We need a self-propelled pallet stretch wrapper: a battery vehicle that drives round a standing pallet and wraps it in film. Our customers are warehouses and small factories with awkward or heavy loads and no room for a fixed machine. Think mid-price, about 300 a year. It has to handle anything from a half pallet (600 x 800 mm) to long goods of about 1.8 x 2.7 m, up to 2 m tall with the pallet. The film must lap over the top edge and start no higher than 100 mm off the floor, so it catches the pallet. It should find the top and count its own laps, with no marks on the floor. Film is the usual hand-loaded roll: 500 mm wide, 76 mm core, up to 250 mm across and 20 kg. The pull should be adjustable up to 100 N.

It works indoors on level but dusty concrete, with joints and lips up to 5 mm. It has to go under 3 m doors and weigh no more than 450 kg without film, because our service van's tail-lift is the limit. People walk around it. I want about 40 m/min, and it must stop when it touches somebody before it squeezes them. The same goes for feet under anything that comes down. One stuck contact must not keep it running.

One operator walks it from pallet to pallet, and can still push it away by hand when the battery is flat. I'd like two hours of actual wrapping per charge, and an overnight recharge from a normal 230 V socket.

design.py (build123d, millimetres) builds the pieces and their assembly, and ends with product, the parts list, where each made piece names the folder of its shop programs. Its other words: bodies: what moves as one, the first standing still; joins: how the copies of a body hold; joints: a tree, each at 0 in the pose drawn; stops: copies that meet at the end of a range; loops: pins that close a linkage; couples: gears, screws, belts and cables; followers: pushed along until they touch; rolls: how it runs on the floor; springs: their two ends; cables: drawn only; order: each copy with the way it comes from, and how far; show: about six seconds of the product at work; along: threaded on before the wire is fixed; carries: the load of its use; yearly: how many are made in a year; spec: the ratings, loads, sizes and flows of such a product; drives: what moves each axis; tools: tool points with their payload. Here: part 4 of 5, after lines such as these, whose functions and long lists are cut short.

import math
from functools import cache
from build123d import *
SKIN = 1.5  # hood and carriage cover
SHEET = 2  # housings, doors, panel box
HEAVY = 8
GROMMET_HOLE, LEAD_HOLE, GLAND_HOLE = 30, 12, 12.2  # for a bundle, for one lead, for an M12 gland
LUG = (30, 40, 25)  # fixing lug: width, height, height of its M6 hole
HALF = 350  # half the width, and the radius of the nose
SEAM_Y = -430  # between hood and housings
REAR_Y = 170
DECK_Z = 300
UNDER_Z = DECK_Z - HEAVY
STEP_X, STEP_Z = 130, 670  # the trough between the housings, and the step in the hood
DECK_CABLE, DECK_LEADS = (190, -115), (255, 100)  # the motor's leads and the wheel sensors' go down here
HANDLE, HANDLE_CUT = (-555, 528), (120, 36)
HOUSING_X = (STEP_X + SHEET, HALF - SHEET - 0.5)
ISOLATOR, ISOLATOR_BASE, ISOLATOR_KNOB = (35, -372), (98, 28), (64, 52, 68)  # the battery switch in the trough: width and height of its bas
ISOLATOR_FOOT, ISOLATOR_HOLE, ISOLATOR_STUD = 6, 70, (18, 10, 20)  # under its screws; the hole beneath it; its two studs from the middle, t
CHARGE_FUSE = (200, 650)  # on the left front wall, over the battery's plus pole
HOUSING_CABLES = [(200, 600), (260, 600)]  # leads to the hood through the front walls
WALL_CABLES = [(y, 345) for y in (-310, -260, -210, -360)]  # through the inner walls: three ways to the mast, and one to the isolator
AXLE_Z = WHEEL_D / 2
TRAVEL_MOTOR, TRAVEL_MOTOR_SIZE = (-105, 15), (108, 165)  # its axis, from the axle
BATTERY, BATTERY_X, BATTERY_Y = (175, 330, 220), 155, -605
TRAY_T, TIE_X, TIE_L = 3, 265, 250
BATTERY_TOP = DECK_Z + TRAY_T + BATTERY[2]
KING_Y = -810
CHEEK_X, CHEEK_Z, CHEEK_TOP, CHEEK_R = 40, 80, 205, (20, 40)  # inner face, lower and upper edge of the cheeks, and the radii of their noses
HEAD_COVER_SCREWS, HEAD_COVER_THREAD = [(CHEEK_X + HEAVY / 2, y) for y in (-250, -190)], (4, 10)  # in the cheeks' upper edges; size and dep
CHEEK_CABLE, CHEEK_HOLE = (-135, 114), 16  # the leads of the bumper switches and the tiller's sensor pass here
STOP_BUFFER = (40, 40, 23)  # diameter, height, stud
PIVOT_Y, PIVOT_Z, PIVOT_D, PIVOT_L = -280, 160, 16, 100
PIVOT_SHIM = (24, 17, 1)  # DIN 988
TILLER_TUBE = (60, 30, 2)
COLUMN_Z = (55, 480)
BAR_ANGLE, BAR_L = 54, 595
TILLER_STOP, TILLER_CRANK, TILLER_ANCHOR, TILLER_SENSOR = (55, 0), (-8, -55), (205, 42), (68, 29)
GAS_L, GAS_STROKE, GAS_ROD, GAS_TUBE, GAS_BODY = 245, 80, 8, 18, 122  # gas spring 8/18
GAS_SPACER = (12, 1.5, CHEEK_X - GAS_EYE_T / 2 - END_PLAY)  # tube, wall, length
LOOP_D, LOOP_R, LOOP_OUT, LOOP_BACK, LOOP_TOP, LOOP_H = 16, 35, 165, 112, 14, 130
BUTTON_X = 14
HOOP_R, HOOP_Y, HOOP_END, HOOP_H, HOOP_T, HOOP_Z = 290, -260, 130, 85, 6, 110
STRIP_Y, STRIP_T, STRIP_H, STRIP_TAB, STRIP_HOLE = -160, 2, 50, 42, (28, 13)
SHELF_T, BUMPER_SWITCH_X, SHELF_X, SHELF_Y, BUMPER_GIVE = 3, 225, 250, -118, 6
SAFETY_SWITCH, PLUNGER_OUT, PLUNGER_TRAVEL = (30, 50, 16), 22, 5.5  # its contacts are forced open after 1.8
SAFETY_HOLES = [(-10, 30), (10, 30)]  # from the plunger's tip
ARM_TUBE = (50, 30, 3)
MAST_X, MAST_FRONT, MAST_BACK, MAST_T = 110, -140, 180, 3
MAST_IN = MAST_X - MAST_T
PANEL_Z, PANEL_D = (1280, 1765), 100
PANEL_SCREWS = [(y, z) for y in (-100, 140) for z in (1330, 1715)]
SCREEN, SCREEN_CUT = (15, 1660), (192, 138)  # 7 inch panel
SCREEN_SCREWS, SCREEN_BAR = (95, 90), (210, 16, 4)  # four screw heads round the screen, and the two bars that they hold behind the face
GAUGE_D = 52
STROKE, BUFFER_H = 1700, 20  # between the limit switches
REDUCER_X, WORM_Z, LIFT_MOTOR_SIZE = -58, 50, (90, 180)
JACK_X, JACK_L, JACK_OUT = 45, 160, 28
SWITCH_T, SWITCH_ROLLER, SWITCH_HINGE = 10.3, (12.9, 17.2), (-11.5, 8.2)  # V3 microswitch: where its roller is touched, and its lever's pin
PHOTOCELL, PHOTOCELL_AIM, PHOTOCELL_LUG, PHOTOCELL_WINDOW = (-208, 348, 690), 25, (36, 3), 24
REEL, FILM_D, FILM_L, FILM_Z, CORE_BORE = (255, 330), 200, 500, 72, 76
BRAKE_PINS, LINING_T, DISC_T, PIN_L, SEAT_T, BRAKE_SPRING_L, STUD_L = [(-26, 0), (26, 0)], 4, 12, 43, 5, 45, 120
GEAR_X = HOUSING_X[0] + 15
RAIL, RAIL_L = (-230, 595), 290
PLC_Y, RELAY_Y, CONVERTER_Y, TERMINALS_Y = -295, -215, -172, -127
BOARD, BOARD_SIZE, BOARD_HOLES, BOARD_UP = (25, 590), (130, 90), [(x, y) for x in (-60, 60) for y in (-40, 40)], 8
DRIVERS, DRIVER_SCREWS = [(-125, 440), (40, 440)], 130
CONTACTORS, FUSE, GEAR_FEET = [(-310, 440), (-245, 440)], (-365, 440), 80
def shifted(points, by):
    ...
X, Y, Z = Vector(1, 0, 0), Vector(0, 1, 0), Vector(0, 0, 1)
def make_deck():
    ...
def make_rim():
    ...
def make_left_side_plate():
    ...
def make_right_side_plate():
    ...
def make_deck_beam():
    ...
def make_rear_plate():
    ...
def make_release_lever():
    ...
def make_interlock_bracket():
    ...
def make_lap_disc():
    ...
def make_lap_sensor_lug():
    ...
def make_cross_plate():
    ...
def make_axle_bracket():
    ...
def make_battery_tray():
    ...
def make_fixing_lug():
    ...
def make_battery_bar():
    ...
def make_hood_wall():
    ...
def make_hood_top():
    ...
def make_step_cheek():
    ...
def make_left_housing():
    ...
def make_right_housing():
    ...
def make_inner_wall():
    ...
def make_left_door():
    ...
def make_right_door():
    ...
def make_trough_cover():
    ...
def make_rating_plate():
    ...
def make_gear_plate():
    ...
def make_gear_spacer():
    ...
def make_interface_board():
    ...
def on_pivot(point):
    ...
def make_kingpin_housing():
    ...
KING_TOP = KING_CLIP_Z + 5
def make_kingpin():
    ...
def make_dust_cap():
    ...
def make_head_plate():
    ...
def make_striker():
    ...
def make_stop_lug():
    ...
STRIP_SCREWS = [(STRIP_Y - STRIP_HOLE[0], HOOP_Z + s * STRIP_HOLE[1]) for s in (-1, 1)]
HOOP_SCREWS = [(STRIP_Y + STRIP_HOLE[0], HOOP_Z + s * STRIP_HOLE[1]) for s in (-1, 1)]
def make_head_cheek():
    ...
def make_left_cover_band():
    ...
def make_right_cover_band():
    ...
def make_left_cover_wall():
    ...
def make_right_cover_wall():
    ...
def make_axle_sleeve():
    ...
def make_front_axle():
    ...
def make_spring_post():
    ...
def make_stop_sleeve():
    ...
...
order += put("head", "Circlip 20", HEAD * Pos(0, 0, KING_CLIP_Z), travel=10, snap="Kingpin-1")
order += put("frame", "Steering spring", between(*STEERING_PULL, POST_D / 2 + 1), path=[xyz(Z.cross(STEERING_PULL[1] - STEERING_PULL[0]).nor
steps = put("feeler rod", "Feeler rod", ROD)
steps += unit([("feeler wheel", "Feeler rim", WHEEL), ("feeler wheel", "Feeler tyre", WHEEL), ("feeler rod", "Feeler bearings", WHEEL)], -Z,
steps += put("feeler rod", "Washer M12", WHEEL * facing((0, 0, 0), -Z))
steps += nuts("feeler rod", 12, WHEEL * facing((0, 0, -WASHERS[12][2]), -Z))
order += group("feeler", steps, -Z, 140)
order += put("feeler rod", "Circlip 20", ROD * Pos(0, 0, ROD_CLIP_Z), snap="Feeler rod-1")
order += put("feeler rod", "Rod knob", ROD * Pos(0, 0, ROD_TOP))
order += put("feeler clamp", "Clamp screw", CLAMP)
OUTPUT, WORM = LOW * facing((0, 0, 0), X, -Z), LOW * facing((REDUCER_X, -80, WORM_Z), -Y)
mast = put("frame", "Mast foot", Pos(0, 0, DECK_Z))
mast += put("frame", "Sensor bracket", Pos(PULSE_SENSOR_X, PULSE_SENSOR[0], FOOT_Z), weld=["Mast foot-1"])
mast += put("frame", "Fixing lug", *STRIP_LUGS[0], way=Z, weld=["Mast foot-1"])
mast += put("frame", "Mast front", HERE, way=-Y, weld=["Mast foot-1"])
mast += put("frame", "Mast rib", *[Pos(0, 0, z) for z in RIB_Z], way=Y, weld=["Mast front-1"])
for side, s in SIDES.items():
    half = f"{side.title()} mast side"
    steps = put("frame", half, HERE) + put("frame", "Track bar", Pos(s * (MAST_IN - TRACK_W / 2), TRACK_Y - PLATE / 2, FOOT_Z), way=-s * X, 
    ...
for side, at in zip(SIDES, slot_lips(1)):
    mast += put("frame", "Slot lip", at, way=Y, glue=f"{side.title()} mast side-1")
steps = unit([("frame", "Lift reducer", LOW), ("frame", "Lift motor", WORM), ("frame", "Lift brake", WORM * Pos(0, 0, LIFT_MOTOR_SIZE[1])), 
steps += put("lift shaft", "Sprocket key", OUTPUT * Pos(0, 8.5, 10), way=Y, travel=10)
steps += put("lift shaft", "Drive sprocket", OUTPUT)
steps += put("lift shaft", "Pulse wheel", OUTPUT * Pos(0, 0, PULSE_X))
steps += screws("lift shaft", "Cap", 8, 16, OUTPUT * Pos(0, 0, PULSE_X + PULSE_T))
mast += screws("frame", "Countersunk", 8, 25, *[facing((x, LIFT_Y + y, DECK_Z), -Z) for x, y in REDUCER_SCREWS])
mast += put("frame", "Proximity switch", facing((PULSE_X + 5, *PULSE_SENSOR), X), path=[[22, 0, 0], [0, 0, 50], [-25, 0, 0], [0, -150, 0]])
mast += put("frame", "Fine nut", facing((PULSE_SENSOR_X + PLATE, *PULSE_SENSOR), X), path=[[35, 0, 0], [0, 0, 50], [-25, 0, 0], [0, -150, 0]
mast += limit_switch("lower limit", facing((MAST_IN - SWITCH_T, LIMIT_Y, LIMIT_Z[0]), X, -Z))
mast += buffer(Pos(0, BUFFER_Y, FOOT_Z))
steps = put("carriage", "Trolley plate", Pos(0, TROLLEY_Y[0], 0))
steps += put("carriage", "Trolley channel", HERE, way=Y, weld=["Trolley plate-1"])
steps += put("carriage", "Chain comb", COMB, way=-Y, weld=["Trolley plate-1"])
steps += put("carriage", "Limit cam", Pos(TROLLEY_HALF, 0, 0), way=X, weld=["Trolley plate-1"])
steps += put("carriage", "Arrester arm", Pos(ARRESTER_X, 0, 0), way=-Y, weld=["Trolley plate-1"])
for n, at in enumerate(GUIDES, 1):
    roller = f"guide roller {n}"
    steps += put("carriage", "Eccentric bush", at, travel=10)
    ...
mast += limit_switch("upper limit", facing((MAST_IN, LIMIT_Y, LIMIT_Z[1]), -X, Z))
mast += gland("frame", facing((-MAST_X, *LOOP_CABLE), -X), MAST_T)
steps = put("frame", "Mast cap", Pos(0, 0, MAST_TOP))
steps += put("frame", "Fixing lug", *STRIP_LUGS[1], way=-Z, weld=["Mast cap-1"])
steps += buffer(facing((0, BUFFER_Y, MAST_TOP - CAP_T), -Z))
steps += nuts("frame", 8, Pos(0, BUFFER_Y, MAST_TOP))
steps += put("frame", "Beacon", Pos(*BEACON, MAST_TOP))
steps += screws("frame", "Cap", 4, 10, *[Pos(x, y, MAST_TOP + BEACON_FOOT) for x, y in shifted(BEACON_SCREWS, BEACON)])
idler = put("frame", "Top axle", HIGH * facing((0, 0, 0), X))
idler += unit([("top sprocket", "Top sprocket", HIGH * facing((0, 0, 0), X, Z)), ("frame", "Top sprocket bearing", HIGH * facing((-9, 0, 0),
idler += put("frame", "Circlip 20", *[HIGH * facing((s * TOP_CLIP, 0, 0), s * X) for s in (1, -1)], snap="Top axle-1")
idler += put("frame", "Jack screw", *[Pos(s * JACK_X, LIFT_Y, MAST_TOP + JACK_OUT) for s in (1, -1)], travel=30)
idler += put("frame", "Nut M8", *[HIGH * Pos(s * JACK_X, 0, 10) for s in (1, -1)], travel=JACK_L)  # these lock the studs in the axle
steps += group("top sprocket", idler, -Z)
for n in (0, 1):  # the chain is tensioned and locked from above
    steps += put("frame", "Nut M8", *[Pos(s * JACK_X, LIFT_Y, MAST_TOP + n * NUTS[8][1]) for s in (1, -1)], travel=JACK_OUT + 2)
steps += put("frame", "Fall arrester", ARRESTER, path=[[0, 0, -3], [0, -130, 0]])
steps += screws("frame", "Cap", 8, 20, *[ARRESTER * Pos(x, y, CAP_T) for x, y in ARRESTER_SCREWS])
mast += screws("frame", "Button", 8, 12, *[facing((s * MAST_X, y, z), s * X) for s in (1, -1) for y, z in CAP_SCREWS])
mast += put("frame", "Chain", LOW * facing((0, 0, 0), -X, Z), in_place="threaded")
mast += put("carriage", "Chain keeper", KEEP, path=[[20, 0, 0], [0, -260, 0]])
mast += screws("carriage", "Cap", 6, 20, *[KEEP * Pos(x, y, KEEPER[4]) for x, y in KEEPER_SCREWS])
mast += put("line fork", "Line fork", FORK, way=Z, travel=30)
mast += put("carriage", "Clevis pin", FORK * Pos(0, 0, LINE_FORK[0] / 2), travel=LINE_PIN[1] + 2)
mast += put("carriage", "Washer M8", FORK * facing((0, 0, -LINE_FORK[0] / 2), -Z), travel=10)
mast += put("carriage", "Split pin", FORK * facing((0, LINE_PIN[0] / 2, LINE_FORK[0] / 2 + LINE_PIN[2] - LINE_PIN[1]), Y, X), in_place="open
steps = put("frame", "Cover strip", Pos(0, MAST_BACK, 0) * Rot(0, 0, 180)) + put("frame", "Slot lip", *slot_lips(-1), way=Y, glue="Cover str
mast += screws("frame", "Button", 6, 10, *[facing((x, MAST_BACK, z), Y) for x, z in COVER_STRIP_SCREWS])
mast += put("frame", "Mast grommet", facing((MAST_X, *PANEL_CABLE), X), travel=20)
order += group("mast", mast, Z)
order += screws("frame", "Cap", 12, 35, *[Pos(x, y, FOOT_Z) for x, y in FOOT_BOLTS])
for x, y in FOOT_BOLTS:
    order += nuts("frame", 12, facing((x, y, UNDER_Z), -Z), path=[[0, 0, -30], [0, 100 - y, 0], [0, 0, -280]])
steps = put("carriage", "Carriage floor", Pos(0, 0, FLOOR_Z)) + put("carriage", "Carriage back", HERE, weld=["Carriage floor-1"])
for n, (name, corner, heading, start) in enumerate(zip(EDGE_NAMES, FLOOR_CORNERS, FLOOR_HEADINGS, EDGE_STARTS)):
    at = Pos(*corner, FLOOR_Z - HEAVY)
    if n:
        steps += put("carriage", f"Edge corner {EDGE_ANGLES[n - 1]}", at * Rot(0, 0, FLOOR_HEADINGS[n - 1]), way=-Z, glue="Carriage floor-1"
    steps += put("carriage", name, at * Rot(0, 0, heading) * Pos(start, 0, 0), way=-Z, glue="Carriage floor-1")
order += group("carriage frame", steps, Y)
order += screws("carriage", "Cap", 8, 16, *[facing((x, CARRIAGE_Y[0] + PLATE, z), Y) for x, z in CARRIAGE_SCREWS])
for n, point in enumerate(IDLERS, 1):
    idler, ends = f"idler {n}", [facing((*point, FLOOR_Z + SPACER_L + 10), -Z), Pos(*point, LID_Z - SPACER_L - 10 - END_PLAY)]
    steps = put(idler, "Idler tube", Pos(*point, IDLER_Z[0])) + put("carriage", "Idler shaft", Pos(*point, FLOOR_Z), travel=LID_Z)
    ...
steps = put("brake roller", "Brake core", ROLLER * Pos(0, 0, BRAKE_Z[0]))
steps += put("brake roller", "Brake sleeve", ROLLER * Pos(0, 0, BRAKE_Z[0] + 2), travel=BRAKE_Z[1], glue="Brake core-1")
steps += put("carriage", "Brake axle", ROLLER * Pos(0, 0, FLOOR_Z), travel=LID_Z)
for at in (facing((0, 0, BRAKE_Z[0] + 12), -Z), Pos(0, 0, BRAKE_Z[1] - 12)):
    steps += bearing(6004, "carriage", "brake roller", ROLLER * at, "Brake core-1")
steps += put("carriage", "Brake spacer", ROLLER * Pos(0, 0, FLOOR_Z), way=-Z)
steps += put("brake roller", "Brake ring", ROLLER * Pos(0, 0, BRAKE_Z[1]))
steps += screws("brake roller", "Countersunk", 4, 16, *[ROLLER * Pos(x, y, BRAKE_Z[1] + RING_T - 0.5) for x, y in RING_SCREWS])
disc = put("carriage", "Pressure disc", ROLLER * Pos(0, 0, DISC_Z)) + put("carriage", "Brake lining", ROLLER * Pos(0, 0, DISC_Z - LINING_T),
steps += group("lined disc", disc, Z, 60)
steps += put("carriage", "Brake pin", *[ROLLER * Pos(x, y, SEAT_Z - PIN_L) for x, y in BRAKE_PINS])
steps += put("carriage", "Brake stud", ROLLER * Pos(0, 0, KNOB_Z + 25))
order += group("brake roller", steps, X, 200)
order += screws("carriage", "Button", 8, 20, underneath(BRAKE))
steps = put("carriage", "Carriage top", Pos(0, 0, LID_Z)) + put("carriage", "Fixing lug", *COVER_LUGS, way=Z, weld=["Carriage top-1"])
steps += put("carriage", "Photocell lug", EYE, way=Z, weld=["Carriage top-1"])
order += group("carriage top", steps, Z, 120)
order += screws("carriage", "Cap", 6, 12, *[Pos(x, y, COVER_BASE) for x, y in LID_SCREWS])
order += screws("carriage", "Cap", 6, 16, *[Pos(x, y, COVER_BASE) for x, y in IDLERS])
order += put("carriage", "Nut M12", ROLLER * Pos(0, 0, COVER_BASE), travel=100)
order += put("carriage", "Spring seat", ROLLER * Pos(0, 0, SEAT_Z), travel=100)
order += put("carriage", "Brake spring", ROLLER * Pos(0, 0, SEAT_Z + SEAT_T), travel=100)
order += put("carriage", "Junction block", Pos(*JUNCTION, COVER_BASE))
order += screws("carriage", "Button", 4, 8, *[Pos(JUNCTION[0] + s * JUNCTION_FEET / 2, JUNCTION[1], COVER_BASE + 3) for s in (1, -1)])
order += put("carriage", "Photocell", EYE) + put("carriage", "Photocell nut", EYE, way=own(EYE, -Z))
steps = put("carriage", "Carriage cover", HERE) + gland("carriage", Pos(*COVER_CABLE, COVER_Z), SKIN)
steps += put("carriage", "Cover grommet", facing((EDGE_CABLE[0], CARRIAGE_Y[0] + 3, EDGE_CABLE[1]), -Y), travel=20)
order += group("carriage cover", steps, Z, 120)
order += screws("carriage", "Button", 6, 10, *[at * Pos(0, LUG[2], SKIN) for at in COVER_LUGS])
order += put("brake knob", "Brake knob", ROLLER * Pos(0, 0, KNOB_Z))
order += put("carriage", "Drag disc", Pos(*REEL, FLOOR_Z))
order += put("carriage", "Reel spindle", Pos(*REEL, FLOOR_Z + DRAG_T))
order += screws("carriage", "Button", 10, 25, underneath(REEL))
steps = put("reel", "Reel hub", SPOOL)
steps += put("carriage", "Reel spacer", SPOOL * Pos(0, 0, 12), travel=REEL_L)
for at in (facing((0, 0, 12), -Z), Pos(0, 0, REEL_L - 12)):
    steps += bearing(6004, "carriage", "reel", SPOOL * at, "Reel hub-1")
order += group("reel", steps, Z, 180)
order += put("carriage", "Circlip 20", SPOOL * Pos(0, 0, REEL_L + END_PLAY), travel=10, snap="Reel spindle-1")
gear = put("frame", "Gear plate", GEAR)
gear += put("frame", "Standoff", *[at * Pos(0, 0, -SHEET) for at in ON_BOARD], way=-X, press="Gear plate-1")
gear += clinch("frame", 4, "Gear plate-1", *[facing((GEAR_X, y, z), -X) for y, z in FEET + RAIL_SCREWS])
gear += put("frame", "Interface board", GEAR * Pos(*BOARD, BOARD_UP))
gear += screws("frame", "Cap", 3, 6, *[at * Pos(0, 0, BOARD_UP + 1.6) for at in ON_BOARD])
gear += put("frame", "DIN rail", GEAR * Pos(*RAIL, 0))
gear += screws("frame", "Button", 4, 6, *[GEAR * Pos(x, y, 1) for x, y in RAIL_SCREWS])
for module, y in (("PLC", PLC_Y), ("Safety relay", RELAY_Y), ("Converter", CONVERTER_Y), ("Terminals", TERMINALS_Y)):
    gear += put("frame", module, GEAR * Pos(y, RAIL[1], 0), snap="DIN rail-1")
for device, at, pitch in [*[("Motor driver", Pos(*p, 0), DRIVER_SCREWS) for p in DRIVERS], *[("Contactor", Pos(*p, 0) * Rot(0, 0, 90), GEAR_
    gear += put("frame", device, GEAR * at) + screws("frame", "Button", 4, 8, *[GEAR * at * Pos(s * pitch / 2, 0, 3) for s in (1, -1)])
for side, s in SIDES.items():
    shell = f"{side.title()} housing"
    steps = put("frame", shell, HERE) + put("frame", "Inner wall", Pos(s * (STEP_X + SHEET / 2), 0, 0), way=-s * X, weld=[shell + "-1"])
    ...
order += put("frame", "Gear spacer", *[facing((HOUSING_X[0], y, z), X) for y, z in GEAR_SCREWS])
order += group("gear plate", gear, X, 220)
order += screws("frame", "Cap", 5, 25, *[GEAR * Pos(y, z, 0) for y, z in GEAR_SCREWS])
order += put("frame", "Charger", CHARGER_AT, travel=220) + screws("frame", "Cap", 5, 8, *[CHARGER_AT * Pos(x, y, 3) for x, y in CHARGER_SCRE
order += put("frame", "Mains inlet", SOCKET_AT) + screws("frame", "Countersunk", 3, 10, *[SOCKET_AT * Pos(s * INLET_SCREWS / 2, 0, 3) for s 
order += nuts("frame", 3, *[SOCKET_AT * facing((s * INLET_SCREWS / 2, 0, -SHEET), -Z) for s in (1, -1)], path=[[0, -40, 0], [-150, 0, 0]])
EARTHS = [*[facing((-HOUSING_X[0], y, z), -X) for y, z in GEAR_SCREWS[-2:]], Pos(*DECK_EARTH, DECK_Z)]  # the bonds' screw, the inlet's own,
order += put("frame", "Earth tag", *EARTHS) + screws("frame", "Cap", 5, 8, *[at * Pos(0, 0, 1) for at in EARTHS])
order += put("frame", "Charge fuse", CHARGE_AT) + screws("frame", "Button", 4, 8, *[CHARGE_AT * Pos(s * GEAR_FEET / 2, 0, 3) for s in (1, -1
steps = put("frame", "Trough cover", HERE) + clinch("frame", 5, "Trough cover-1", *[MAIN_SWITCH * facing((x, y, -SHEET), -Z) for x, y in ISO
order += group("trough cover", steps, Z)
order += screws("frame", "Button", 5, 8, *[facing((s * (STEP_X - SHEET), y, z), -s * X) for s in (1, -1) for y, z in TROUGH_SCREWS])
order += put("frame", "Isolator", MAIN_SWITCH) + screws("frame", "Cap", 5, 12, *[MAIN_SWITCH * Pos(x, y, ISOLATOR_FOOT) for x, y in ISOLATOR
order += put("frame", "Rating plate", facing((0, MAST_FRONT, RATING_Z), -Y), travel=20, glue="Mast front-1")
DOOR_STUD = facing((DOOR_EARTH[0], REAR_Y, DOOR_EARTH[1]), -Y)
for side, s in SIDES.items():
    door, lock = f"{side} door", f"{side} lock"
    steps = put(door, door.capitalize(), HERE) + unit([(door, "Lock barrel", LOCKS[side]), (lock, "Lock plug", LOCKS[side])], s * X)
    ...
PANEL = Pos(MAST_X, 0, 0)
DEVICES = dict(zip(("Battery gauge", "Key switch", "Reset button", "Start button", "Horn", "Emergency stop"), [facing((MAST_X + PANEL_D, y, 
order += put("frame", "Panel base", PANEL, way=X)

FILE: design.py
order += clinch("frame", 5, "Panel base-1", *[facing((MAST_X + x, y, z + way.Z * 2 * SHEET), way) for z, way in zip(PANEL_Z, (Z, -Z)) for y, x in PANEL_BOX_SCREWS])
order += nuts("frame", 6, *[facing((MAST_X + SHEET, y, z), X) for y, z in PANEL_SCREWS])
steps = put("frame", "Panel box", PANEL) + put("frame", "Screen", facing((MAST_X + PANEL_D, *SCREEN), X), snap="Panel box-1")
steps += put("frame", "Screen bar", *[facing((MAST_X + PANEL_D - SHEET, SCREEN[0], SCREEN[1] + s * SCREEN_SCREWS[1]), -X) for s in (1, -1)])
steps += screws("frame", "Button", 4, 8, *[facing((MAST_X + PANEL_D, y, z), X) for y, z in FACE_SCREWS])
for device, at in DEVICES.items():
    steps += put("frame", device, at) + put("frame", "Gauge ring" if device == "Battery gauge" else "Contact block", at, way=-X)
order += group("control panel", steps, X, 120)
order += screws("frame", "Button", 5, 8, *[facing((MAST_X + x, y, z), way) for z, way in zip(PANEL_Z, (-Z, Z)) for y, x in PANEL_BOX_SCREWS])

# ---- batteries and hood
CELLS = [Location((s * BATTERY_X, BATTERY_Y, DECK_Z + TRAY_T), (0, 0, 90 - 90 * s)) for s in (1, -1)]
order += put("frame", "Tie rod", *[Pos(s * TIE_X, BATTERY_Y, UNDER_Z + TIE_L) for s in (1, -1)])
order += put("frame", "Nut M8", *[Pos(s * TIE_X, BATTERY_Y, DECK_Z) for s in (1, -1)], travel=TIE_L)
order += put("frame", "Battery", *CELLS)
order += put("frame", "Battery bar", Pos(0, BATTERY_Y - 18, BATTERY_TOP))
order += nuts("frame", 8, *[Pos(s * TIE_X, BATTERY_Y, BATTERY_TOP + 3) for s in (1, -1)])
steps = put("frame", "Hood wall", HERE) + put("frame", "Hood top", HERE, weld=["Hood wall-1"])
steps += put("frame", "Step cheek", *[Pos(s * (STEP_X + SKIN / 2), 0, 0) for s in (1, -1)], way=Y, travel=300, weld=["Hood top-1"])
steps += put("frame", "Pull handle", *[facing((s * HALF, *HANDLE), s * X) for s in (1, -1)], snap="Hood wall-1")
order += group("hood", steps, Z, 300)
order += screws("frame", "Button", 6, 10, *[at * Pos(0, LUG[2], SKIN) for at in HOOD_LUGS])

# ---- tiller
TILLER = HEAD * Pos(0, PIVOT_Y, PIVOT_Z)
BAR = TILLER * Pos(0, 0, COLUMN_Z[1]) * Rot(-BAR_ANGLE, 0, 0)
EAR_X = TILLER_TUBE[0] / 2 + HEAVY / 2
steps = put("tiller", "Tiller column", TILLER * Pos(0, 0, COLUMN_Z[0]))
steps += put("tiller", "Tiller bar", BAR, weld=["Tiller column-1"])
for s in (1, -1):
    steps += put("tiller", "Grip face", BAR * Pos(0, s * (TILLER_TUBE[1] + SKIN) / 2, 0), way=own(BAR, s * Y), weld=["Tiller bar-1"])
for s in (1, -1):
    steps += put("tiller", "Grip side", BAR * Rot(0, 0, 90 - 90 * s), way=s * ASIDE, weld=["Grip face-1", "Grip face-2"])
    steps += put("tiller", "Tiller ear", TILLER * Pos(s * EAR_X, 0, 0), way=s * ASIDE, weld=["Tiller column-1"])
    steps += put("tiller", "Grip loop", BAR * Pos(0, 0, BAR_L - LOOP_TOP) * Rot(0, 0, 90 - 90 * s), way=s * ASIDE, weld=["Tiller bar-1"])
steps += put("tiller", "Column plug", TILLER * facing((0, 0, COLUMN_Z[0]), -Z, X), path=[[0, 0, -15], xyz(AHEAD * 50)], press="Tiller column-1")
for n, s in enumerate((1, -1), 1):
    steps += put("tiller", "Flanged bush", TILLER * facing((s * (EAR_X + HEAVY / 2), 0, 0), s * X), press=f"Tiller ear-{n}")
BUTTONS = [BAR * Pos(s * BUTTON_X, 0, BAR_L + 2 * SKIN) for s in (1, -1)]
cap = put("tiller", "Button cap", BAR) + put("tiller", "Tiller button", *BUTTONS) + put("tiller", "Button nut", *BUTTONS, way=own(BAR, -Z))
steps += group("tiller buttons", cap, own(BAR))
steps += put("tiller", "Tapping screw", *[BAR * facing((0, s * (TILLER_TUBE[1] / 2 + 2 * SKIN), CAP_SCREW_Z), s * Y) for s in (1, -1)], travel=12)
order += group("tiller", steps, AHEAD, 200)
PIN_ENDS = [TILLER * facing((s * OUTSIDE, 0, 0), s * X) for s in (1, -1)]
order += put("head", "Shim ring", PIN_ENDS[0])  # with it the shoulder ends flush with the far cheek, so the nut locks the screw and can't pinch the ears
order += put("head", "Washer M16", PIN_ENDS[0] * Pos(0, 0, PIVOT_SHIM[2]))
order += put("head", "Pivot screw", PIN_ENDS[0] * Pos(0, 0, PIVOT_SHIM[2] + WASHERS[16][2] - PIVOT_L), travel=130)
order += put("head", "Washer M12", PIN_ENDS[1])
order += nuts("head", 12, PIN_ENDS[1] * Pos(0, 0, WASHERS[12][2]))
STOP_ENDS = [TILLER * facing((0, *TILLER_STOP), s * X) for s in (1, -1)]
steps = put("head", "Stop tube", STOP_ENDS[0]) + put("head", "Stop sleeve", *STOP_ENDS)
order += group("tiller stop", steps, own(HEAD, Vector(0, 0.6, -0.8)), 130)
order += put("head", "Washer M12", *[at * Pos(0, 0, OUTSIDE) for at in STOP_ENDS])
order += screws("head", "Cap", 12, 120, STOP_ENDS[0] * Pos(0, 0, OUTSIDE + WASHERS[12][2]))
order += nuts("head", 12, STOP_ENDS[1] * Pos(0, 0, OUTSIDE + WASHERS[12][2]))
ANCHOR_ENDS, CRANK_ENDS = [[TILLER * facing((0, *point), s * X) for s in (1, -1)] for point in (TILLER_ANCHOR, TILLER_CRANK)]
GAS_WAY = CRANK_ENDS[0].position - ANCHOR_ENDS[0].position
GAS = facing(ANCHOR_ENDS[0].position, ASIDE, GAS_WAY)
order += unit([("gas spring", "Gas spring tube", GAS), ("gas spring rod", "Gas spring rod", GAS * Pos(GAS_WAY.length - GAS_L, 0, 0))], -Z, 150)
order += put("head", "Anchor spacer", *[at * Pos(0, 0, CHEEK_X - GAS_SPACER[2]) for at in ANCHOR_ENDS], way=-Z, travel=150)
order += screws("head", "Cap", 8, 110, ANCHOR_ENDS[0] * Pos(0, 0, OUTSIDE))
order += nuts("head", 8, ANCHOR_ENDS[1] * Pos(0, 0, OUTSIDE))
order += put("tiller", "Crank pin", CRANK_ENDS[0], travel=100)
for z in CRANK_CLIPS:
    for at in CRANK_ENDS:
        order += put("tiller", "E-clip", at * Pos(0, 0, z) * Rot(0, 0, 90), way=-Z, travel=40, snap="Crank pin-1")
order += put("head", "Proximity switch", TILLER * facing((-CHEEK_X, *TILLER_SENSOR), -X), travel=20)
order += put("head", "Fine nut", TILLER * facing((-OUTSIDE, *TILLER_SENSOR), -X))

# ---- bumper and head covers
for (side, hand), s in zip(HANDS.items(), SIDES.values()):
    order += put("bumper", "Bumper strip", hand * Pos(0, 0, HOOP_Z), way=-Z)
    order += screws("head", "Button", 6, 10, *[hand * facing((OUTSIDE + STRIP_T, y, z), X) for y, z in STRIP_SCREWS])
    at = HEAD * Pos(s * BUMPER_SWITCH_X, BUMPER_SWITCH[1], HOOP_Z)
    order += safety_switch(f"{side} bumper switch", "head", at, last("Bumper strip"), Z)
    order += screws("head", "Cap", 4, 25, *[at * Pos(x, y, SAFETY_SWITCH[2] / 2) for x, y in SAFETY_HOLES], path=[[0, 0, 45], xyz(AHEAD * 200)])
    for x, y in SAFETY_HOLES:
        order += nuts("head", 4, at * facing((x, y, -SAFETY_SWITCH[2] / 2 - SHELF_T), -Z), path=[[0, 0, -30], xyz(s * ASIDE * 200)])
    band, wall = f"{side.title()} cover band", f"{side.title()} cover wall"
    steps = put("head", band, HEAD) + put("head", wall, HEAD, way=s * ASIDE, weld=[band + "-1"])
    order += group(f"{side} head cover", steps, s * ASIDE, 90)
    order += screws("head", "Cap", 4, 10, *[HEAD * Pos(s * x, y, CHEEK_TOP + SKIN) for x, y in HEAD_COVER_SCREWS])
order += put("bumper", "Bumper band", HEAD * Pos(0, 0, HOOP_Z), way=-Z, travel=160)
for hand in HANDS.values():
    order += screws("bumper", "Button", 6, 16, *[hand * facing((HOOP_R, y, z), X) for y, z in HOOP_SCREWS])
    order += nuts("bumper", 6, *[hand * facing((HOOP_R - HOOP_T - STRIP_T, y, z), -X) for y, z in HOOP_SCREWS])

order += put("reel", "Film roll", Pos(*REEL, FILM_Z), travel=180, rests="Reel hub-1")


if __name__ == "__main__":
    assembly = Compound(children=[
        *[at * make_deck() for at in place["Deck"]],  # Deck
        *[at * make_deck_beam() for at in place["Deck beam"]],  # Deck beam
        *[at * make_cross_plate() for at in place["Cross plate"]],  # Cross plate
        *[at * make_axle_bracket() for at in place["Axle bracket"]],  # Axle bracket
        *[at * make_left_side_plate() for at in place["Left side plate"]],  # Left side plate
        *[at * make_right_side_plate() for at in place["Right side plate"]],  # Right side plate
        *[at * make_rim() for at in place["Rim"]],  # Rim
        *[at * make_rear_plate() for at in place["Rear plate"]],  # Rear plate
        *[at * make_battery_tray() for at in place["Battery tray"]],  # Battery tray
        *[at * make_fixing_lug() for at in place["Fixing lug"]],  # Fixing lug
        *[at * make_stop_lug() for at in place["Stop lug"]],  # Stop lug
        *[at * make_grommet(GROMMET_HOLE, HEAVY) for at in place["Deck grommet"]],  # Deck grommet
        *[at * make_lap_sensor_lug() for at in place["Lap sensor lug"]],  # Lap sensor lug
        *[at * make_interlock_bracket() for at in place["Interlock bracket"]],  # Interlock bracket
        *[at * make_transaxle() for at in place["Transaxle"]],  # Transaxle
        *[at * make_motor(*TRAVEL_MOTOR_SIZE) for at in place["Travel motor"]],  # Travel motor
        *[at * make_motor_brake(100) for at in place["Travel brake"]],  # Travel brake
        *[at * make_release_cam() for at in place["Release cam"]],  # Release cam
        *[at * make_release_lever() for at in place["Release lever"]],  # Release lever
        *[at * make_screw("Cap", 5, 12) for at in place["Cap screw M5x12"]],  # Cap screw M5x12

        *[at * make_half_shaft() for at in place["Half shaft"]],  # Half shaft
        *[at * make_screw("Cap", 10, 70) for at in place["Cap screw M10x70"]],  # Cap screw M10x70
        *[at * make_nut(10) for at in place["Lock nut M10"]],  # Lock nut M10
        *[at * make_lap_disc() for at in place["Lap disc"]],  # Lap disc
        *[at * make_key(*DRIVE_KEY) for at in place["Wheel key"]],  # Wheel key
        *[at * make_drive_wheel() for at in place["Drive wheel"]],  # Drive wheel
        *[at * make_drive_tyre() for at in place["Drive tyre"]],  # Drive tyre
        *[at * make_washer(16) for at in place["Washer M16"]],  # Washer M16
        *[at * make_nut(16) for at in place["Lock nut M16"]],  # Lock nut M16
        *[at * make_kingpin_housing() for at in place["Kingpin housing"]],  # Kingpin housing
        *[at * make_taper_cup() for at in place["Taper cup"]],  # Taper cup
        *[at * make_taper_cone() for at in place["Taper cone"]],  # Taper cone
        *[at * make_shaft_seal() for at in place["Shaft seal"]],  # Shaft seal
        *[at * make_screw("Cap", 8, 20) for at in place["Cap screw M8x20"]],  # Cap screw M8x20
        *[at * make_spring_post() for at in place["Spring post"]],  # Spring post
        *[at * make_screw("Cap", 8, 50) for at in place["Cap screw M8x50"]],  # Cap screw M8x50
        *[at * make_buffer_stud(STOP_BUFFER[0], STOP_BUFFER[2]) for at in place["Stop stud"]],  # Stop stud
        *[at * make_buffer_rubber(*STOP_BUFFER[:2]) for at in place["Stop rubber"]],  # Stop rubber
        *[at * make_head_plate() for at in place["Head plate"]],  # Head plate
        *[at * make_kingpin() for at in place["Kingpin"]],  # Kingpin
        *[at * make_head_cheek() for at in place["Head cheek"]],  # Head cheek
        *[at * make_axle_sleeve() for at in place["Axle sleeve"]],  # Axle sleeve
        *[at * make_striker() for at in place["Striker"]],  # Striker
        *[at * make_switch_shelf() for at in place["Switch shelf"]],  # Switch shelf
        *[at * make_grommet(CHEEK_HOLE, HEAVY) for at in place["Cheek grommet"]],  # Cheek grommet
        *[at * make_stop_sleeve() for at in place["Stop sleeve"]],  # Stop sleeve
        *[at * make_front_axle() for at in place["Front axle"]],  # Front axle
        *[at * make_front_wheel() for at in place["Front wheel"]],  # Front wheel
        *[at * make_front_tyre() for at in place["Front tyre"]],  # Front tyre
        *[at * make_front_bearings() for at in place["Front bearings"]],  # Front bearings
        *[at * make_hub_cap() for at in place["Hub cap"]],  # Hub cap
        *[at * make_circlip(20, 19, 1.2) for at in place["Circlip 20"]],  # Circlip 20
        *[at * make_inner_arm() for at in place["Inner arm"]],  # Inner arm
        *[at * make_sloping_arm() for at in place["Sloping arm"]],  # Sloping arm
        *[at * make_outer_arm() for at in place["Outer arm"]],  # Outer arm
        *[at * make_rod_boss() for at in place["Rod boss"]],  # Rod boss
        *[at * make_tube_plug(ARM_TUBE) for at in place["Tube plug"]],  # Tube plug
        *[at * make_screw("Button", 10, 16) for at in place["Button screw M10x16"]],  # Button screw M10x16
        *[at * make_slotted_nut() for at in place["Slotted nut"]],  # Slotted nut
        *[at * make_dust_cap() for at in place["Dust cap"]],  # Dust cap
        *[at * make_steering_spring() for at in place["Steering spring"]],  # Steering spring
        *[at * make_feeler_rod() for at in place["Feeler rod"]],  # Feeler rod
        *[at * make_feeler_rim() for at in place["Feeler rim"]],  # Feeler rim
        *[at * make_feeler_tyre() for at in place["Feeler tyre"]],  # Feeler tyre
        *[at * make_feeler_bearings() for at in place["Feeler bearings"]],  # Feeler bearings
        *[at * make_washer(12) for at in place["Washer M12"]],  # Washer M12
        *[at * make_nut(12) for at in place["Lock nut M12"]],  # Lock nut M12
        *[at * make_rod_knob() for at in place["Rod knob"]],  # Rod knob
        *[at * make_clamp_screw() for at in place["Clamp screw"]],  # Clamp screw
        *[at * make_mast_foot() for at in place["Mast foot"]],  # Mast foot
        *[at * make_sensor_bracket() for at in place["Sensor bracket"]],  # Sensor bracket
        *[at * make_mast_front() for at in place["Mast front"]],  # Mast front
        *[at * make_mast_rib() for at in place["Mast rib"]],  # Mast rib
        *[at * make_left_mast_side() for at in place["Left mast side"]],  # Left mast side
        *[at * make_track_bar() for at in place["Track bar"]],  # Track bar
        *[at * make_clinch_stud(6, 15) for at in place["Panel stud"]],  # Panel stud
        *[at * make_right_mast_side() for at in place["Right mast side"]],  # Right mast side
        *[at * make_slot_lip() for at in place["Slot lip"]],  # Slot lip
        *[at * make_proximity_switch() for at in place["Proximity switch"]],  # Proximity switch
        *[at * make_thin_nut() for at in place["Fine nut"]],  # Fine nut
        *[at * make_lift_reducer() for at in place["Lift reducer"]],  # Lift reducer
        *[at * make_motor(*LIFT_MOTOR_SIZE) for at in place["Lift motor"]],  # Lift motor
        *[at * make_motor_brake(84) for at in place["Lift brake"]],  # Lift brake
        *[at * make_lift_shaft() for at in place["Lift shaft"]],  # Lift shaft
        *[at * make_key(*LIFT_KEY) for at in place["Sprocket key"]],  # Sprocket key
        *[at * make_drive_sprocket() for at in place["Drive sprocket"]],  # Drive sprocket
        *[at * make_pulse_wheel() for at in place["Pulse wheel"]],  # Pulse wheel
        *[at * make_screw("Cap", 8, 16) for at in place["Cap screw M8x16"]],  # Cap screw M8x16
        *[at * make_screw("Countersunk", 8, 25) for at in place["Countersunk screw M8x25"]],  # Countersunk screw M8x25
        *[at * make_switch_body() for at in place["Switch body"]],  # Switch body
        *[at * make_switch_lever() for at in place["Switch lever"]],  # Switch lever
        *[at * make_screw("Button", 3, 20) for at in place["Button screw M3x20"]],  # Button screw M3x20
        *[at * make_nut(3) for at in place["Lock nut M3"]],  # Lock nut M3
        *[at * make_buffer_stud(30, 20) for at in place["Buffer stud"]],  # Buffer stud
        *[at * make_buffer_rubber(30, BUFFER_H) for at in place["Buffer rubber"]],  # Buffer rubber
        *[at * make_trolley_plate() for at in place["Trolley plate"]],  # Trolley plate
        *[at * make_trolley_channel() for at in place["Trolley channel"]],  # Trolley channel
        *[at * make_chain_comb() for at in place["Chain comb"]],  # Chain comb
        *[at * make_limit_cam() for at in place["Limit cam"]],  # Limit cam
        *[at * make_arrester_arm() for at in place["Arrester arm"]],  # Arrester arm
        *[at * make_eccentric_bush() for at in place["Eccentric bush"]],  # Eccentric bush
        *[at * make_roller_spacer() for at in place["Roller spacer"]],  # Roller spacer
        *[at * make_guide_roller() for at in place["Guide roller"]],  # Guide roller
        *[at * make_inner_ring(6201) for at in place["Inner ring 6201"]],  # Inner ring 6201
        *[at * make_outer_ring(6201) for at in place["Outer ring 6201"]],  # Outer ring 6201
        *[at * make_bore_circlip() for at in place["Bore circlip"]],  # Bore circlip
        *[at * make_screw("Cap", 8, 40) for at in place["Cap screw M8x40"]],  # Cap screw M8x40
        *[at * make_washer(8) for at in place["Washer M8"]],  # Washer M8
        *[at * make_cable_gland() for at in place["Cable gland"]],  # Cable gland
        *[at * make_thin_nut(5) for at in place["Gland nut"]],  # Gland nut
        *[at * make_cover_strip() for at in place["Cover strip"]],  # Cover strip
        *[at * make_mast_cap() for at in place["Mast cap"]],  # Mast cap
        *[at * make_nut(8) for at in place["Lock nut M8"]],  # Lock nut M8
        *[at * make_beacon() for at in place["Beacon"]],  # Beacon
        *[at * make_screw("Cap", 4, 10) for at in place["Cap screw M4x10"]],  # Cap screw M4x10
        *[at * make_top_axle() for at in place["Top axle"]],  # Top axle
        *[at * make_top_sprocket() for at in place["Top sprocket"]],  # Top sprocket
        *[at * make_ring(28, 20, 18) for at in place["Top sprocket bearing"]],  # Top sprocket bearing
        *[at * make_nut(8, insert=False) for at in place["Nut M8"]],  # Nut M8
        *[at * make_rod(8, JACK_L) for at in place["Jack screw"]],  # Jack screw
        *[at * make_fall_arrester() for at in place["Fall arrester"]],  # Fall arrester
        *[at * make_line_fork() for at in place["Line fork"]],  # Line fork
        *[at * make_clevis_pin() for at in place["Clevis pin"]],  # Clevis pin
        *[at * make_split_pin() for at in place["Split pin"]],  # Split pin
        *[at * make_screw("Button", 8, 12) for at in place["Button screw M8x12"]],  # Button screw M8x12
        *[at * make_screw("Button", 6, 10) for at in place["Button screw M6x10"]],  # Button screw M6x10
        *[at * make_chain() for at in place["Chain"]],  # Chain
        *[at * make_chain_keeper() for at in place["Chain keeper"]],  # Chain keeper
        *[at * make_screw("Cap", 6, 20) for at in place["Cap screw M6x20"]],  # Cap screw M6x20
        *[at * make_grommet(GROMMET_HOLE, MAST_T) for at in place["Mast grommet"]],  # Mast grommet
        *[at * make_screw("Cap", 12, 35) for at in place["Cap screw M12x35"]],  # Cap screw M12x35
        *[at * make_carriage_floor() for at in place["Carriage floor"]],  # Carriage floor
        *[at * make_carriage_back() for at in place["Carriage back"]],  # Carriage back
        *[at * make_safety_edge(EDGE_L["Front safety edge"]) for at in place["Front safety edge"]],  # Front safety edge
        *[at * make_safety_edge(EDGE_L["Slanting safety edge"]) for at in place["Slanting safety edge"]],  # Slanting safety edge
        *[at * make_safety_edge(EDGE_L["Left safety edge"]) for at in place["Left safety edge"]],  # Left safety edge
        *[at * make_safety_edge(EDGE_L["Rear safety edge"]) for at in place["Rear safety edge"]],  # Rear safety edge
        *[at * make_safety_edge(EDGE_L["Safety edge"]) for at in place["Safety edge"]],  # Safety edge
        *[at * make_edge_corner(150) for at in place["Edge corner 150"]],  # Edge corner 150
        *[at * make_edge_corner(120) for at in place["Edge corner 120"]],  # Edge corner 120
        *[at * make_edge_corner(90) for at in place["Edge corner 90"]],  # Edge corner 90
        *[at * make_idler_tube() for at in place["Idler tube"]],  # Idler tube
        *[at * make_idler_shaft() for at in place["Idler shaft"]],  # Idler shaft
        *[at * make_screw("Cap", 6, 16) for at in place["Cap screw M6x16"]],  # Cap screw M6x16
        *[at * make_brake_core() for at in place["Brake core"]],  # Brake core
        *[at * make_brake_sleeve() for at in place["Brake sleeve"]],  # Brake sleeve
        *[at * make_brake_axle() for at in place["Brake axle"]],  # Brake axle
        *[at * make_inner_ring(6004) for at in place["Inner ring 6004"]],  # Inner ring 6004
        *[at * make_outer_ring(6004) for at in place["Outer ring 6004"]],  # Outer ring 6004
        *[at * make_brake_spacer() for at in place["Brake spacer"]],  # Brake spacer
        *[at * make_brake_ring() for at in place["Brake ring"]],  # Brake ring
        *[at * make_screw("Countersunk", 4, 16) for at in place["Countersunk screw M4x16"]],  # Countersunk screw M4x16
        *[at * make_screw("Button", 8, 20) for at in place["Button screw M8x20"]],  # Button screw M8x20
        *[at * make_lining() for at in place["Brake lining"]],  # Brake lining
        *[at * make_pressure_disc() for at in place["Pressure disc"]],  # Pressure disc
        *[at * make_brake_pin() for at in place["Brake pin"]],  # Brake pin
        *[at * make_rod(12, STUD_L) for at in place["Brake stud"]],  # Brake stud
        *[at * make_carriage_top() for at in place["Carriage top"]],  # Carriage top
        *[at * make_screw("Cap", 6, 12) for at in place["Cap screw M6x12"]],  # Cap screw M6x12
        *[at * make_nut(12, insert=False) for at in place["Nut M12"]],  # Nut M12
        *[at * make_spring_seat() for at in place["Spring seat"]],  # Spring seat
        *[at * make_brake_spring() for at in place["Brake spring"]],  # Brake spring
        *[at * make_junction_block() for at in place["Junction block"]],  # Junction block
        *[at * make_screw("Button", 4, 8) for at in place["Button screw M4x8"]],  # Button screw M4x8
        *[at * make_carriage_cover() for at in place["Carriage cover"]],  # Carriage cover
        *[at * make_control(18, PHOTOCELL_FRONT, 45) for at in place["Photocell"]],  # Photocell
        *[at * make_panel_nut(18, PHOTOCELL_LUG[1]) for at in place["Photocell nut"]],  # Photocell nut
        *[at * make_photocell_lug() for at in place["Photocell lug"]],  # Photocell lug

        *[at * make_grommet(LEAD_HOLE, SKIN) for at in place["Cover grommet"]],  # Cover grommet
        *[at * make_brake_knob() for at in place["Brake knob"]],  # Brake knob
        *[at * make_reel_spindle() for at in place["Reel spindle"]],  # Reel spindle
        *[at * make_drag_disc() for at in place["Drag disc"]],  # Drag disc
        *[at * make_screw("Button", 10, 25) for at in place["Button screw M10x25"]],  # Button screw M10x25
        *[at * make_reel_hub() for at in place["Reel hub"]],  # Reel hub
        *[at * make_reel_spacer() for at in place["Reel spacer"]],  # Reel spacer
        *[at * make_gear_plate() for at in place["Gear plate"]],  # Gear plate
        *[at * make_ring(4.2, 3, BOARD_UP + SHEET) for at in place["Standoff"]],  # Standoff
        *[at * make_clinch_nut(4) for at in place["Clinch nut M4"]],  # Clinch nut M4
        *[at * make_interface_board() for at in place["Interface board"]],  # Interface board
        *[at * make_screw("Cap", 3, 6) for at in place["Cap screw M3x6"]],  # Cap screw M3x6
        *[at * make_din_rail() for at in place["DIN rail"]],  # DIN rail
        *[at * make_screw("Button", 4, 6) for at in place["Button screw M4x6"]],  # Button screw M4x6
        *[at * make_rail_module(110, 90, 62) for at in place["PLC"]],  # PLC
        *[at * make_rail_module(45, 100, 110) for at in place["Safety relay"]],  # Safety relay
        *[at * make_rail_module(35, 90, 55) for at in place["Converter"]],  # Converter
        *[at * make_rail_module(50, 60, 48) for at in place["Terminals"]],  # Terminals
        *[at * make_motor_driver() for at in place["Motor driver"]],  # Motor driver
        *[at * make_contactor() for at in place["Contactor"]],  # Contactor
        *[at * make_fuse_holder() for at in place["Fuse holder"]],  # Fuse holder
        *[at * make_left_housing() for at in place["Left housing"]],  # Left housing
        *[at * make_inner_wall() for at in place["Inner wall"]],  # Inner wall
        *[at * make_grommet(GROMMET_HOLE, SHEET) for at in place["Grommet"]],  # Grommet
        *[at * make_clinch_nut(5) for at in place["Clinch nut M5"]],  # Clinch nut M5
        *[at * make_screw("Cap", 6, 10) for at in place["Cap screw M6x10"]],  # Cap screw M6x10
        *[at * make_right_housing() for at in place["Right housing"]],  # Right housing
        *[at * make_gear_spacer() for at in place["Gear spacer"]],  # Gear spacer
        *[at * make_screw("Cap", 5, 25) for at in place["Cap screw M5x25"]],  # Cap screw M5x25
        *[at * make_charger() for at in place["Charger"]],  # Charger
        *[at * make_screw("Cap", 5, 8) for at in place["Cap screw M5x8"]],  # Cap screw M5x8
        *[at * make_inlet() for at in place["Mains inlet"]],  # Mains inlet
        *[at * make_screw("Countersunk", 3, 10) for at in place["Countersunk screw M3x10"]],  # Countersunk screw M3x10
        *[at * make_earth_tag() for at in place["Earth tag"]],  # Earth tag
        *[at * make_fuse_holder() for at in place["Charge fuse"]],  # Charge fuse
        *[at * make_trough_cover() for at in place["Trough cover"]],  # Trough cover
        *[at * make_isolator() for at in place["Isolator"]],  # Isolator
        *[at * make_rating_plate() for at in place["Rating plate"]],  # Rating plate
        *[at * make_screw("Button", 5, 8) for at in place["Button screw M5x8"]],  # Button screw M5x8
        *[at * make_left_door() for at in place["Left door"]],  # Left door
        *[at * make_lock_barrel() for at in place["Lock barrel"]],  # Lock barrel
        *[at * make_lock_plug() for at in place["Lock plug"]],  # Lock plug
        *[at * make_panel_nut(19, SHEET) for at in place["Lock nut"]],  # Lock nut
        *[at * make_lock_cam() for at in place["Lock cam"]],  # Lock cam
        *[at * make_fixed_leaf() for at in place["Fixed leaf"]],  # Fixed leaf
        *[at * make_moving_leaf() for at in place["Moving leaf"]],  # Moving leaf
        *[at * make_right_door() for at in place["Right door"]],  # Right door
        *[at * make_clinch_stud(5, 12) for at in place["Clinch stud"]],  # Clinch stud
        *[at * make_nut(5) for at in place["Lock nut M5"]],  # Lock nut M5
        *[at * make_panel_base() for at in place["Panel base"]],  # Panel base
        *[at * make_panel_box() for at in place["Panel box"]],  # Panel box
        *[at * make_screen() for at in place["Screen"]],  # Screen
        *[at * make_screen_bar() for at in place["Screen bar"]],  # Screen bar
        *[at * make_control(GAUGE_D, GAUGE_FRONT, 35) for at in place["Battery gauge"]],  # Battery gauge
        *[at * make_panel_nut(GAUGE_D, SHEET) for at in place["Gauge ring"]],  # Gauge ring
        *[at * make_control(22, KEY_FRONT, 18) for at in place["Key switch"]],  # Key switch
        *[at * make_contact_block(30, 44, 48) for at in place["Contact block"]],  # Contact block
        *[at * make_control(22, BUTTON_FRONT, 18) for at in place["Reset button"]],  # Reset button
        *[at * make_control(22, BUTTON_FRONT, 18) for at in place["Start button"]],  # Start button
        *[at * make_control(22, HORN_FRONT, 18) for at in place["Horn"]],  # Horn
        *[at * make_control(22, MUSHROOM_FRONT, 18) for at in place["Emergency stop"]],  # Emergency stop
        *[at * make_rod(8, TIE_L) for at in place["Tie rod"]],  # Tie rod
        *[at * make_battery() for at in place["Battery"]],  # Battery
        *[at * make_battery_bar() for at in place["Battery bar"]],  # Battery bar
        *[at * make_hood_wall() for at in place["Hood wall"]],  # Hood wall
        *[at * make_hood_top() for at in place["Hood top"]],  # Hood top
        *[at * make_step_cheek() for at in place["Step cheek"]],  # Step cheek
        *[at * make_pull_handle() for at in place["Pull handle"]],  # Pull handle
        *[at * make_tiller_column() for at in place["Tiller column"]],  # Tiller column
        *[at * make_tiller_bar() for at in place["Tiller bar"]],  # Tiller bar
        *[at * make_tiller_ear() for at in place["Tiller ear"]],  # Tiller ear
        *[at * make_grip_loop() for at in place["Grip loop"]],  # Grip loop
        *[at * make_grip_face() for at in place["Grip face"]],  # Grip face
        *[at * make_grip_side() for at in place["Grip side"]],  # Grip side
        *[at * make_tube_plug(TILLER_TUBE, 6) for at in place["Column plug"]],  # Column plug
        *[at * make_flanged_bush() for at in place["Flanged bush"]],  # Flanged bush
        *[at * make_button_cap() for at in place["Button cap"]],  # Button cap
        *[at * make_control(16, TILLER_BUTTON_FRONT, 25) for at in place["Tiller button"]],  # Tiller button
        *[at * make_panel_nut(16, SKIN) for at in place["Button nut"]],  # Button nut
        *[at * make_tapping_screw() for at in place["Tapping screw"]],  # Tapping screw
        *[at * make_pivot_screw() for at in place["Pivot screw"]],  # Pivot screw
        *[at * make_ring(*PIVOT_SHIM) for at in place["Shim ring"]],  # Shim ring
        *[at * make_gas_spring_tube() for at in place["Gas spring tube"]],  # Gas spring tube
        *[at * make_gas_spring_rod() for at in place["Gas spring rod"]],  # Gas spring rod
        *[at * make_anchor_spacer() for at in place["Anchor spacer"]],  # Anchor spacer
        *[at * make_screw("Cap", 8, 110) for at in place["Cap screw M8x110"]],  # Cap screw M8x110
        *[at * make_crank_pin() for at in place["Crank pin"]],  # Crank pin
        *[at * make_e_clip() for at in place["E-clip"]],  # E-clip
        *[at * make_stop_tube() for at in place["Stop tube"]],  # Stop tube
        *[at * make_screw("Cap", 12, 120) for at in place["Cap screw M12x120"]],  # Cap screw M12x120
        *[at * make_bumper_strip() for at in place["Bumper strip"]],  # Bumper strip
        *[at * make_left_cover_band() for at in place["Left cover band"]],  # Left cover band
        *[at * make_left_cover_wall() for at in place["Left cover wall"]],  # Left cover wall
        *[at * make_right_cover_band() for at in place["Right cover band"]],  # Right cover band
        *[at * make_right_cover_wall() for at in place["Right cover wall"]],  # Right cover wall
        *[at * make_safety_switch() for at in place["Safety switch"]],  # Safety switch
        *[at * make_safety_plunger() for at in place["Safety plunger"]],  # Safety plunger
        *[at * make_screw("Cap", 4, 25) for at in place["Cap screw M4x25"]],  # Cap screw M4x25
        *[at * make_nut(4) for at in place["Lock nut M4"]],  # Lock nut M4
        *[at * make_bumper_band() for at in place["Bumper band"]],  # Bumper band
        *[at * make_screw("Button", 6, 16) for at in place["Button screw M6x16"]],  # Button screw M6x16
        *[at * make_nut(6) for at in place["Lock nut M6"]],  # Lock nut M6
        *[at * make_ring(FILM_D, CORE_BORE, FILM_L) for at in place["Film roll"]],  # Film roll
    ])


# ======== cables ========

def lead(d, colour, *corners):
    """A cable laid through corners, with round bends. A corner is a point on the frame, or (body, point)."""
    marks = [(c[0], Vector(c[1])) if isinstance(c, tuple) and isinstance(c[0], str) else ("frame", Vector(c)) for c in corners]
    legs = [b - a for (_, a), (_, b) in zip(marks, marks[1:])]
    room = [leg.length / 2 - 0.5 for leg in legs]
    room[0], room[-1] = legs[0].length - 1, legs[-1].length - 1
    ways = [leg.normalized() for leg in legs]
    through = [(*marks[0], ways[0])]
    for n, (body, corner) in enumerate(marks[1:-1]):
        r = min(5 * d, room[n], room[n + 1])
        through += [(body, corner - ways[n] * r, ways[n]), (body, corner + ways[n + 1] * r, ways[n + 1])]
    through.append((*marks[-1], ways[-1]))
    return {"d": d, "finish": f"{colour} rubber", "through": [[body, [round(c, 1) for c in point], xyz(way)] for body, point, way in through]}


def steps_from(start, *moves):
    """Corners from a start, each move setting one coordinate: ("x", 275)."""
    points = [Vector(start)]
    for axis, value in moves:
        points.append(Vector(*[value if name == axis else c for name, c in zip("xyz", points[-1])]))
    return points


def on(body, at, *points):
    return [(body, (at * Pos(*p)).position) for p in points]


PLATE_X = GEAR_X + SHEET
POLE_X, POLE_Y, POLE_Z = BATTERY_X + 45, (BATTERY_Y - 130, BATTERY_Y + 130), BATTERY_TOP + 16
FUSE_IN, FUSE_OUT = [(PLATE_X + 34, FUSE[0], FUSE[1] + s * 22) for s in (1, -1)]
CONTACTOR_IN, LINK_IN, LINK_OUT, CONTACTOR_OUT = [(PLATE_X + 70, y, z + s * 18) for y, z in CONTACTORS for s in (1, -1)]
TRAVEL_STUDS, LIFT_STUDS = [[(PLATE_X + 50, y + step, z - 25) for step in (-36, -12, 12, 36)] for y, z in DRIVERS]  # plus, minus, and the motor's two
SWITCH_IN, SWITCH_OUT = [(ISOLATOR[0] + s * ISOLATOR_STUD[0], ISOLATOR[1], STEP_Z - ISOLATOR_STUD[2]) for s in (-1, 1)]
SWITCH_Y, SWITCH_Z = WALL_CABLES[-1]
SIGNAL_X, FRONT_Z = HOUSING_CABLES[1]
MODULE_Z = (RAIL[1] - 45, RAIL[1] + 45)
BOARD_TERMINALS = {"brake feeds": (-40, 34), "relay supply": (-18, 34), "supply": (42, 34), "inputs": (10, 34), "travel brake": (-39, -34), "lift brake": (-13, -34), "beacon": (13, -34), "horn": (39, -34)}


def plc(n, row=0):
    return PLATE_X + 25, PLC_Y - 38 + 7 * n, MODULE_Z[row]


def relay(n, row=0, aside=0):
    return PLATE_X + 14 + 12 * n, RELAY_Y + aside, RAIL[1] + (100 * row - 50)


def board(name):
    x, y = BOARD_TERMINALS[name]
    return PLATE_X + BOARD_UP + 11.6, BOARD[0] + x, BOARD[1] + y


def side_of(stud, way):
    return Vector(stud) - X * 5 + way * 4


def to_mast(start, lane, grommet, aside, x):
    """From a terminal on the gear plate, out through a grommet, to where it enters the mast's window."""
    y, z = shifted([WALL_CABLES[grommet]], aside)[0]
    away = [("z", 515)] if start[1] < TERMINALS_Y else []
    down = [("z", z), ("y", y)] if lane > 310 else [("z", 395), ("y", y), ("z", z)]
    return steps_from(start, *away, ("x", lane), *down, ("x", x))

def to_head(start, n, x, y):
    """From the top of a module, through the hood and down the kingpin."""
    z = 4 * n - 6
    return steps_from(start, ("z", 684 + z), ("x", SIGNAL_X + x), ("y", SEAM_Y + 38 - 1.3 * z), ("z", FRONT_Z + z), ("y", -690 - 1.3 * z), ("x", x), ("y", KING_Y + y), ("z", KING_TOP + 40))


def in_head(x, y, *points):
    top = (HEAD.inverse() * Pos(x, KING_Y + y, 0)).position
    return on("head", HEAD, (top.X, top.Y, 190), *points)


def in_mast(points, *moves):
    return [*points[:-1], *steps_from(points[-1], *moves)]


PANEL_X, BLOCK_X = MAST_X + 25, MAST_X + PANEL_D - 48
LOOM = [DEVICES[name].position for name in ("Start button", "Key switch", "Battery gauge", "Reset button")]
SWITCH_TAG = (BUMPER_SWITCH[0], BUMPER_SWITCH[1] + PLUNGER_OUT + SAFETY_SWITCH[1] + 8, HOOP_Z)
SENSOR_TAG = (-CHEEK_X - 52, *on_pivot(TILLER_SENSOR))
TRAVEL_BOX, LIFT_BOX = (MOTOR * Pos(0, TRAVEL_MOTOR_SIZE[0] / 2 + 12, TRAVEL_MOTOR_SIZE[1] - 15)).position, (WORM * Pos(0, LIFT_MOTOR_SIZE[0] / 2 + 12, LIFT_MOTOR_SIZE[1] - 15)).position
JUNCTION_Z, CHARGER_X = COVER_BASE + 24, -HOUSING_X[0] - 75
CHARGE_IN, CHARGE_OUT = [(CHARGE_FUSE[0] + x, SEAM_Y - 34, CHARGE_FUSE[1]) for x in (-22, 22)]
BOND, EARTH, DECK_BOND, DOOR_BOND = [(at * Pos(0, -16, 1)).position for at in (*EARTHS, DOOR_STUD * Pos(0, 0, SHEET))]
INTERLOCK_TAG, LAP_TAGS = (LOCKOUT * Pos(0, PLUNGER_OUT + SAFETY_SWITCH[1] + 8, 0)).position, [(at * Pos(0, 0, 52)).position for at in LAP_SENSORS]
LEVER_X = MAST_IN - SWITCH_T / 2
LIFT_COIL = (WORM * Pos(42, 0, LIFT_MOTOR_SIZE[1] + 26)).position

cables = [
    # batteries, fuse, isolator, contactors, drivers
    lead(7, "black", *steps_from((POLE_X, POLE_Y[0], POLE_Z), ("z", 575), ("x", -POLE_X), ("z", POLE_Z))),
    lead(7, "red", *steps_from((POLE_X - 5, POLE_Y[1], POLE_Z), ("z", FRONT_Z), ("y", -390), ("z", 510), ("x", 240), ("y", FUSE_IN[1]), ("z", FUSE_IN[2]), ("x", FUSE_IN[0]))),
    lead(7, "red", *steps_from(FUSE_OUT, ("x", 225), ("z", SWITCH_Z), ("x", SWITCH_IN[0])), Vector(SWITCH_IN) - Z * 70, SWITCH_IN),
    lead(7, "red", SWITCH_OUT, Vector(SWITCH_OUT) - Z * 70, *steps_from((SWITCH_OUT[0], SWITCH_Y + 5, SWITCH_Z), ("x", 324), ("z", CONTACTOR_IN[2]), ("y", CONTACTOR_IN[1] + 30), ("x", 250)), CONTACTOR_IN),
    lead(7, "red", side_of(LINK_IN, Y), side_of(LINK_OUT, -Y)),
    lead(7, "red", *steps_from(CONTACTOR_OUT, ("x", 250)), (250, *TRAVEL_STUDS[0][1:]), TRAVEL_STUDS[0]),
    lead(7, "black", *steps_from((-POLE_X, POLE_Y[1], POLE_Z), ("z", FRONT_Z - 20)), (150, POLE_Y[1] - 30, FRONT_Z - 20), *steps_from((POLE_X + 5, POLE_Y[1] - 30, FRONT_Z), ("y", -375), ("x", 298), ("z", TRAVEL_STUDS[1][2] - 10)),
         (298, *TRAVEL_STUDS[1][1:]), TRAVEL_STUDS[1]),
    *[lead(7, colour, *steps_from(side_of(TRAVEL_STUDS[n], -Z) + X * (7 * n - 1), ("z", 380), ("y", LIFT_STUDS[n][1]), ("z", LIFT_STUDS[n][2] - 4))) for n, colour in enumerate(("red", "black"))],  # these share the first driver's studs
    # motors and brakes
    *[lead(6, colour, *steps_from(TRAVEL_STUDS[2 + n], ("x", 240), ("z", 322)), *steps_from((DECK_CABLE[0] - 3, DECK_CABLE[1] - 4 + 8 * n, 322), ("z", 245), ("x", TRAVEL_BOX.X), ("z", TRAVEL_BOX.Z))) for n, colour in enumerate(("red", "black"))],
    lead(5, "grey", *steps_from(board("travel brake"), ("x", 262), ("z", 330)), *steps_from((DECK_CABLE[0] + 5, DECK_CABLE[1], 330), ("z", 255)), (MOTOR * Pos(0, 85, 192)).position, (MOTOR * Pos(0, 50, 192)).position),
    *[lead(6, colour, *in_mast(to_mast(LIFT_STUDS[2 + n], 338 - 8 * n, 0, (-4 + 8 * n, -4), 14 + 8 * n), ("z", LIFT_BOX.Z + 40 + 8 * n), ("x", LIFT_BOX.X + 8 * n - 4), ("y", LIFT_BOX.Y), ("z", LIFT_BOX.Z))) for n, colour in enumerate(("red", "black"))],
    lead(5, "grey", *in_mast(to_mast(board("lift brake"), 286, 0, (-4, 4), 40), ("z", LIFT_COIL.Z), ("y", LIFT_COIL.Y), ("x", LIFT_COIL.X))),
    # the brake release's switch, and the wheel sensors, whose right lead is tied along the rear plate's top
    lead(4, "yellow", *steps_from(relay(2, 0, -10), ("z", 515), ("x", 226), ("z", 362), ("y", DECK_CABLE[1] - 8), ("x", DECK_CABLE[0] + 5), ("z", 222)),
         *steps_from((INTERLOCK_TAG.X, INTERLOCK_TAG.Y - 30, 222), ("z", INTERLOCK_TAG.Z), ("y", INTERLOCK_TAG.Y))),
    *[lead(4, "grey", *steps_from(plc(3 - s, 1), ("z", 660), ("x", DECK_LEADS[0] + 4 * s), ("y", DECK_LEADS[1]), *moves, ("y", tag.Y), ("x", tag.X)))
      for s, tag, moves in zip((1, -1), LAP_TAGS, ([("z", AXLE_Z), ("x", 185)], [("z", UNDER_Z - 20), ("y", REAR_Y - 12), ("x", -185), ("z", AXLE_Z)]))],
    # control supply and the wiring on the gear plate
    lead(3, "red", *steps_from(side_of(CONTACTOR_IN, Z), ("z", 505), ("y", TERMINALS_Y - 18), ("x", PLATE_X + 20), ("z", RAIL[1] - 30))),
    lead(3, "black", *steps_from(side_of(TRAVEL_STUDS[1], Z), ("z", 535), ("x", PLATE_X + 20), ("z", RAIL[1] - 30))),
    lead(5, "grey", *steps_from((PLATE_X + 20, TERMINALS_Y, RAIL[1] + 30), ("z", 662), ("y", CONVERTER_Y + 8), ("z", MODULE_Z[1]))),
    lead(5, "grey", *steps_from((PLATE_X + 25, CONVERTER_Y - 8, MODULE_Z[1]), ("z", 672), ("y", plc(11)[1]), ("z", MODULE_Z[1]))),
    lead(5, "grey", *steps_from(plc(12, 1), ("z", 662)), (relay(0)[0], RELAY_Y, 662), relay(0, 1)),
    *[lead(4, "grey", *steps_from(relay(n, 0, 10), ("z", 515), ("y", y + 32), ("z", z), ("y", y + 25))) for n, (y, z) in enumerate(CONTACTORS)],
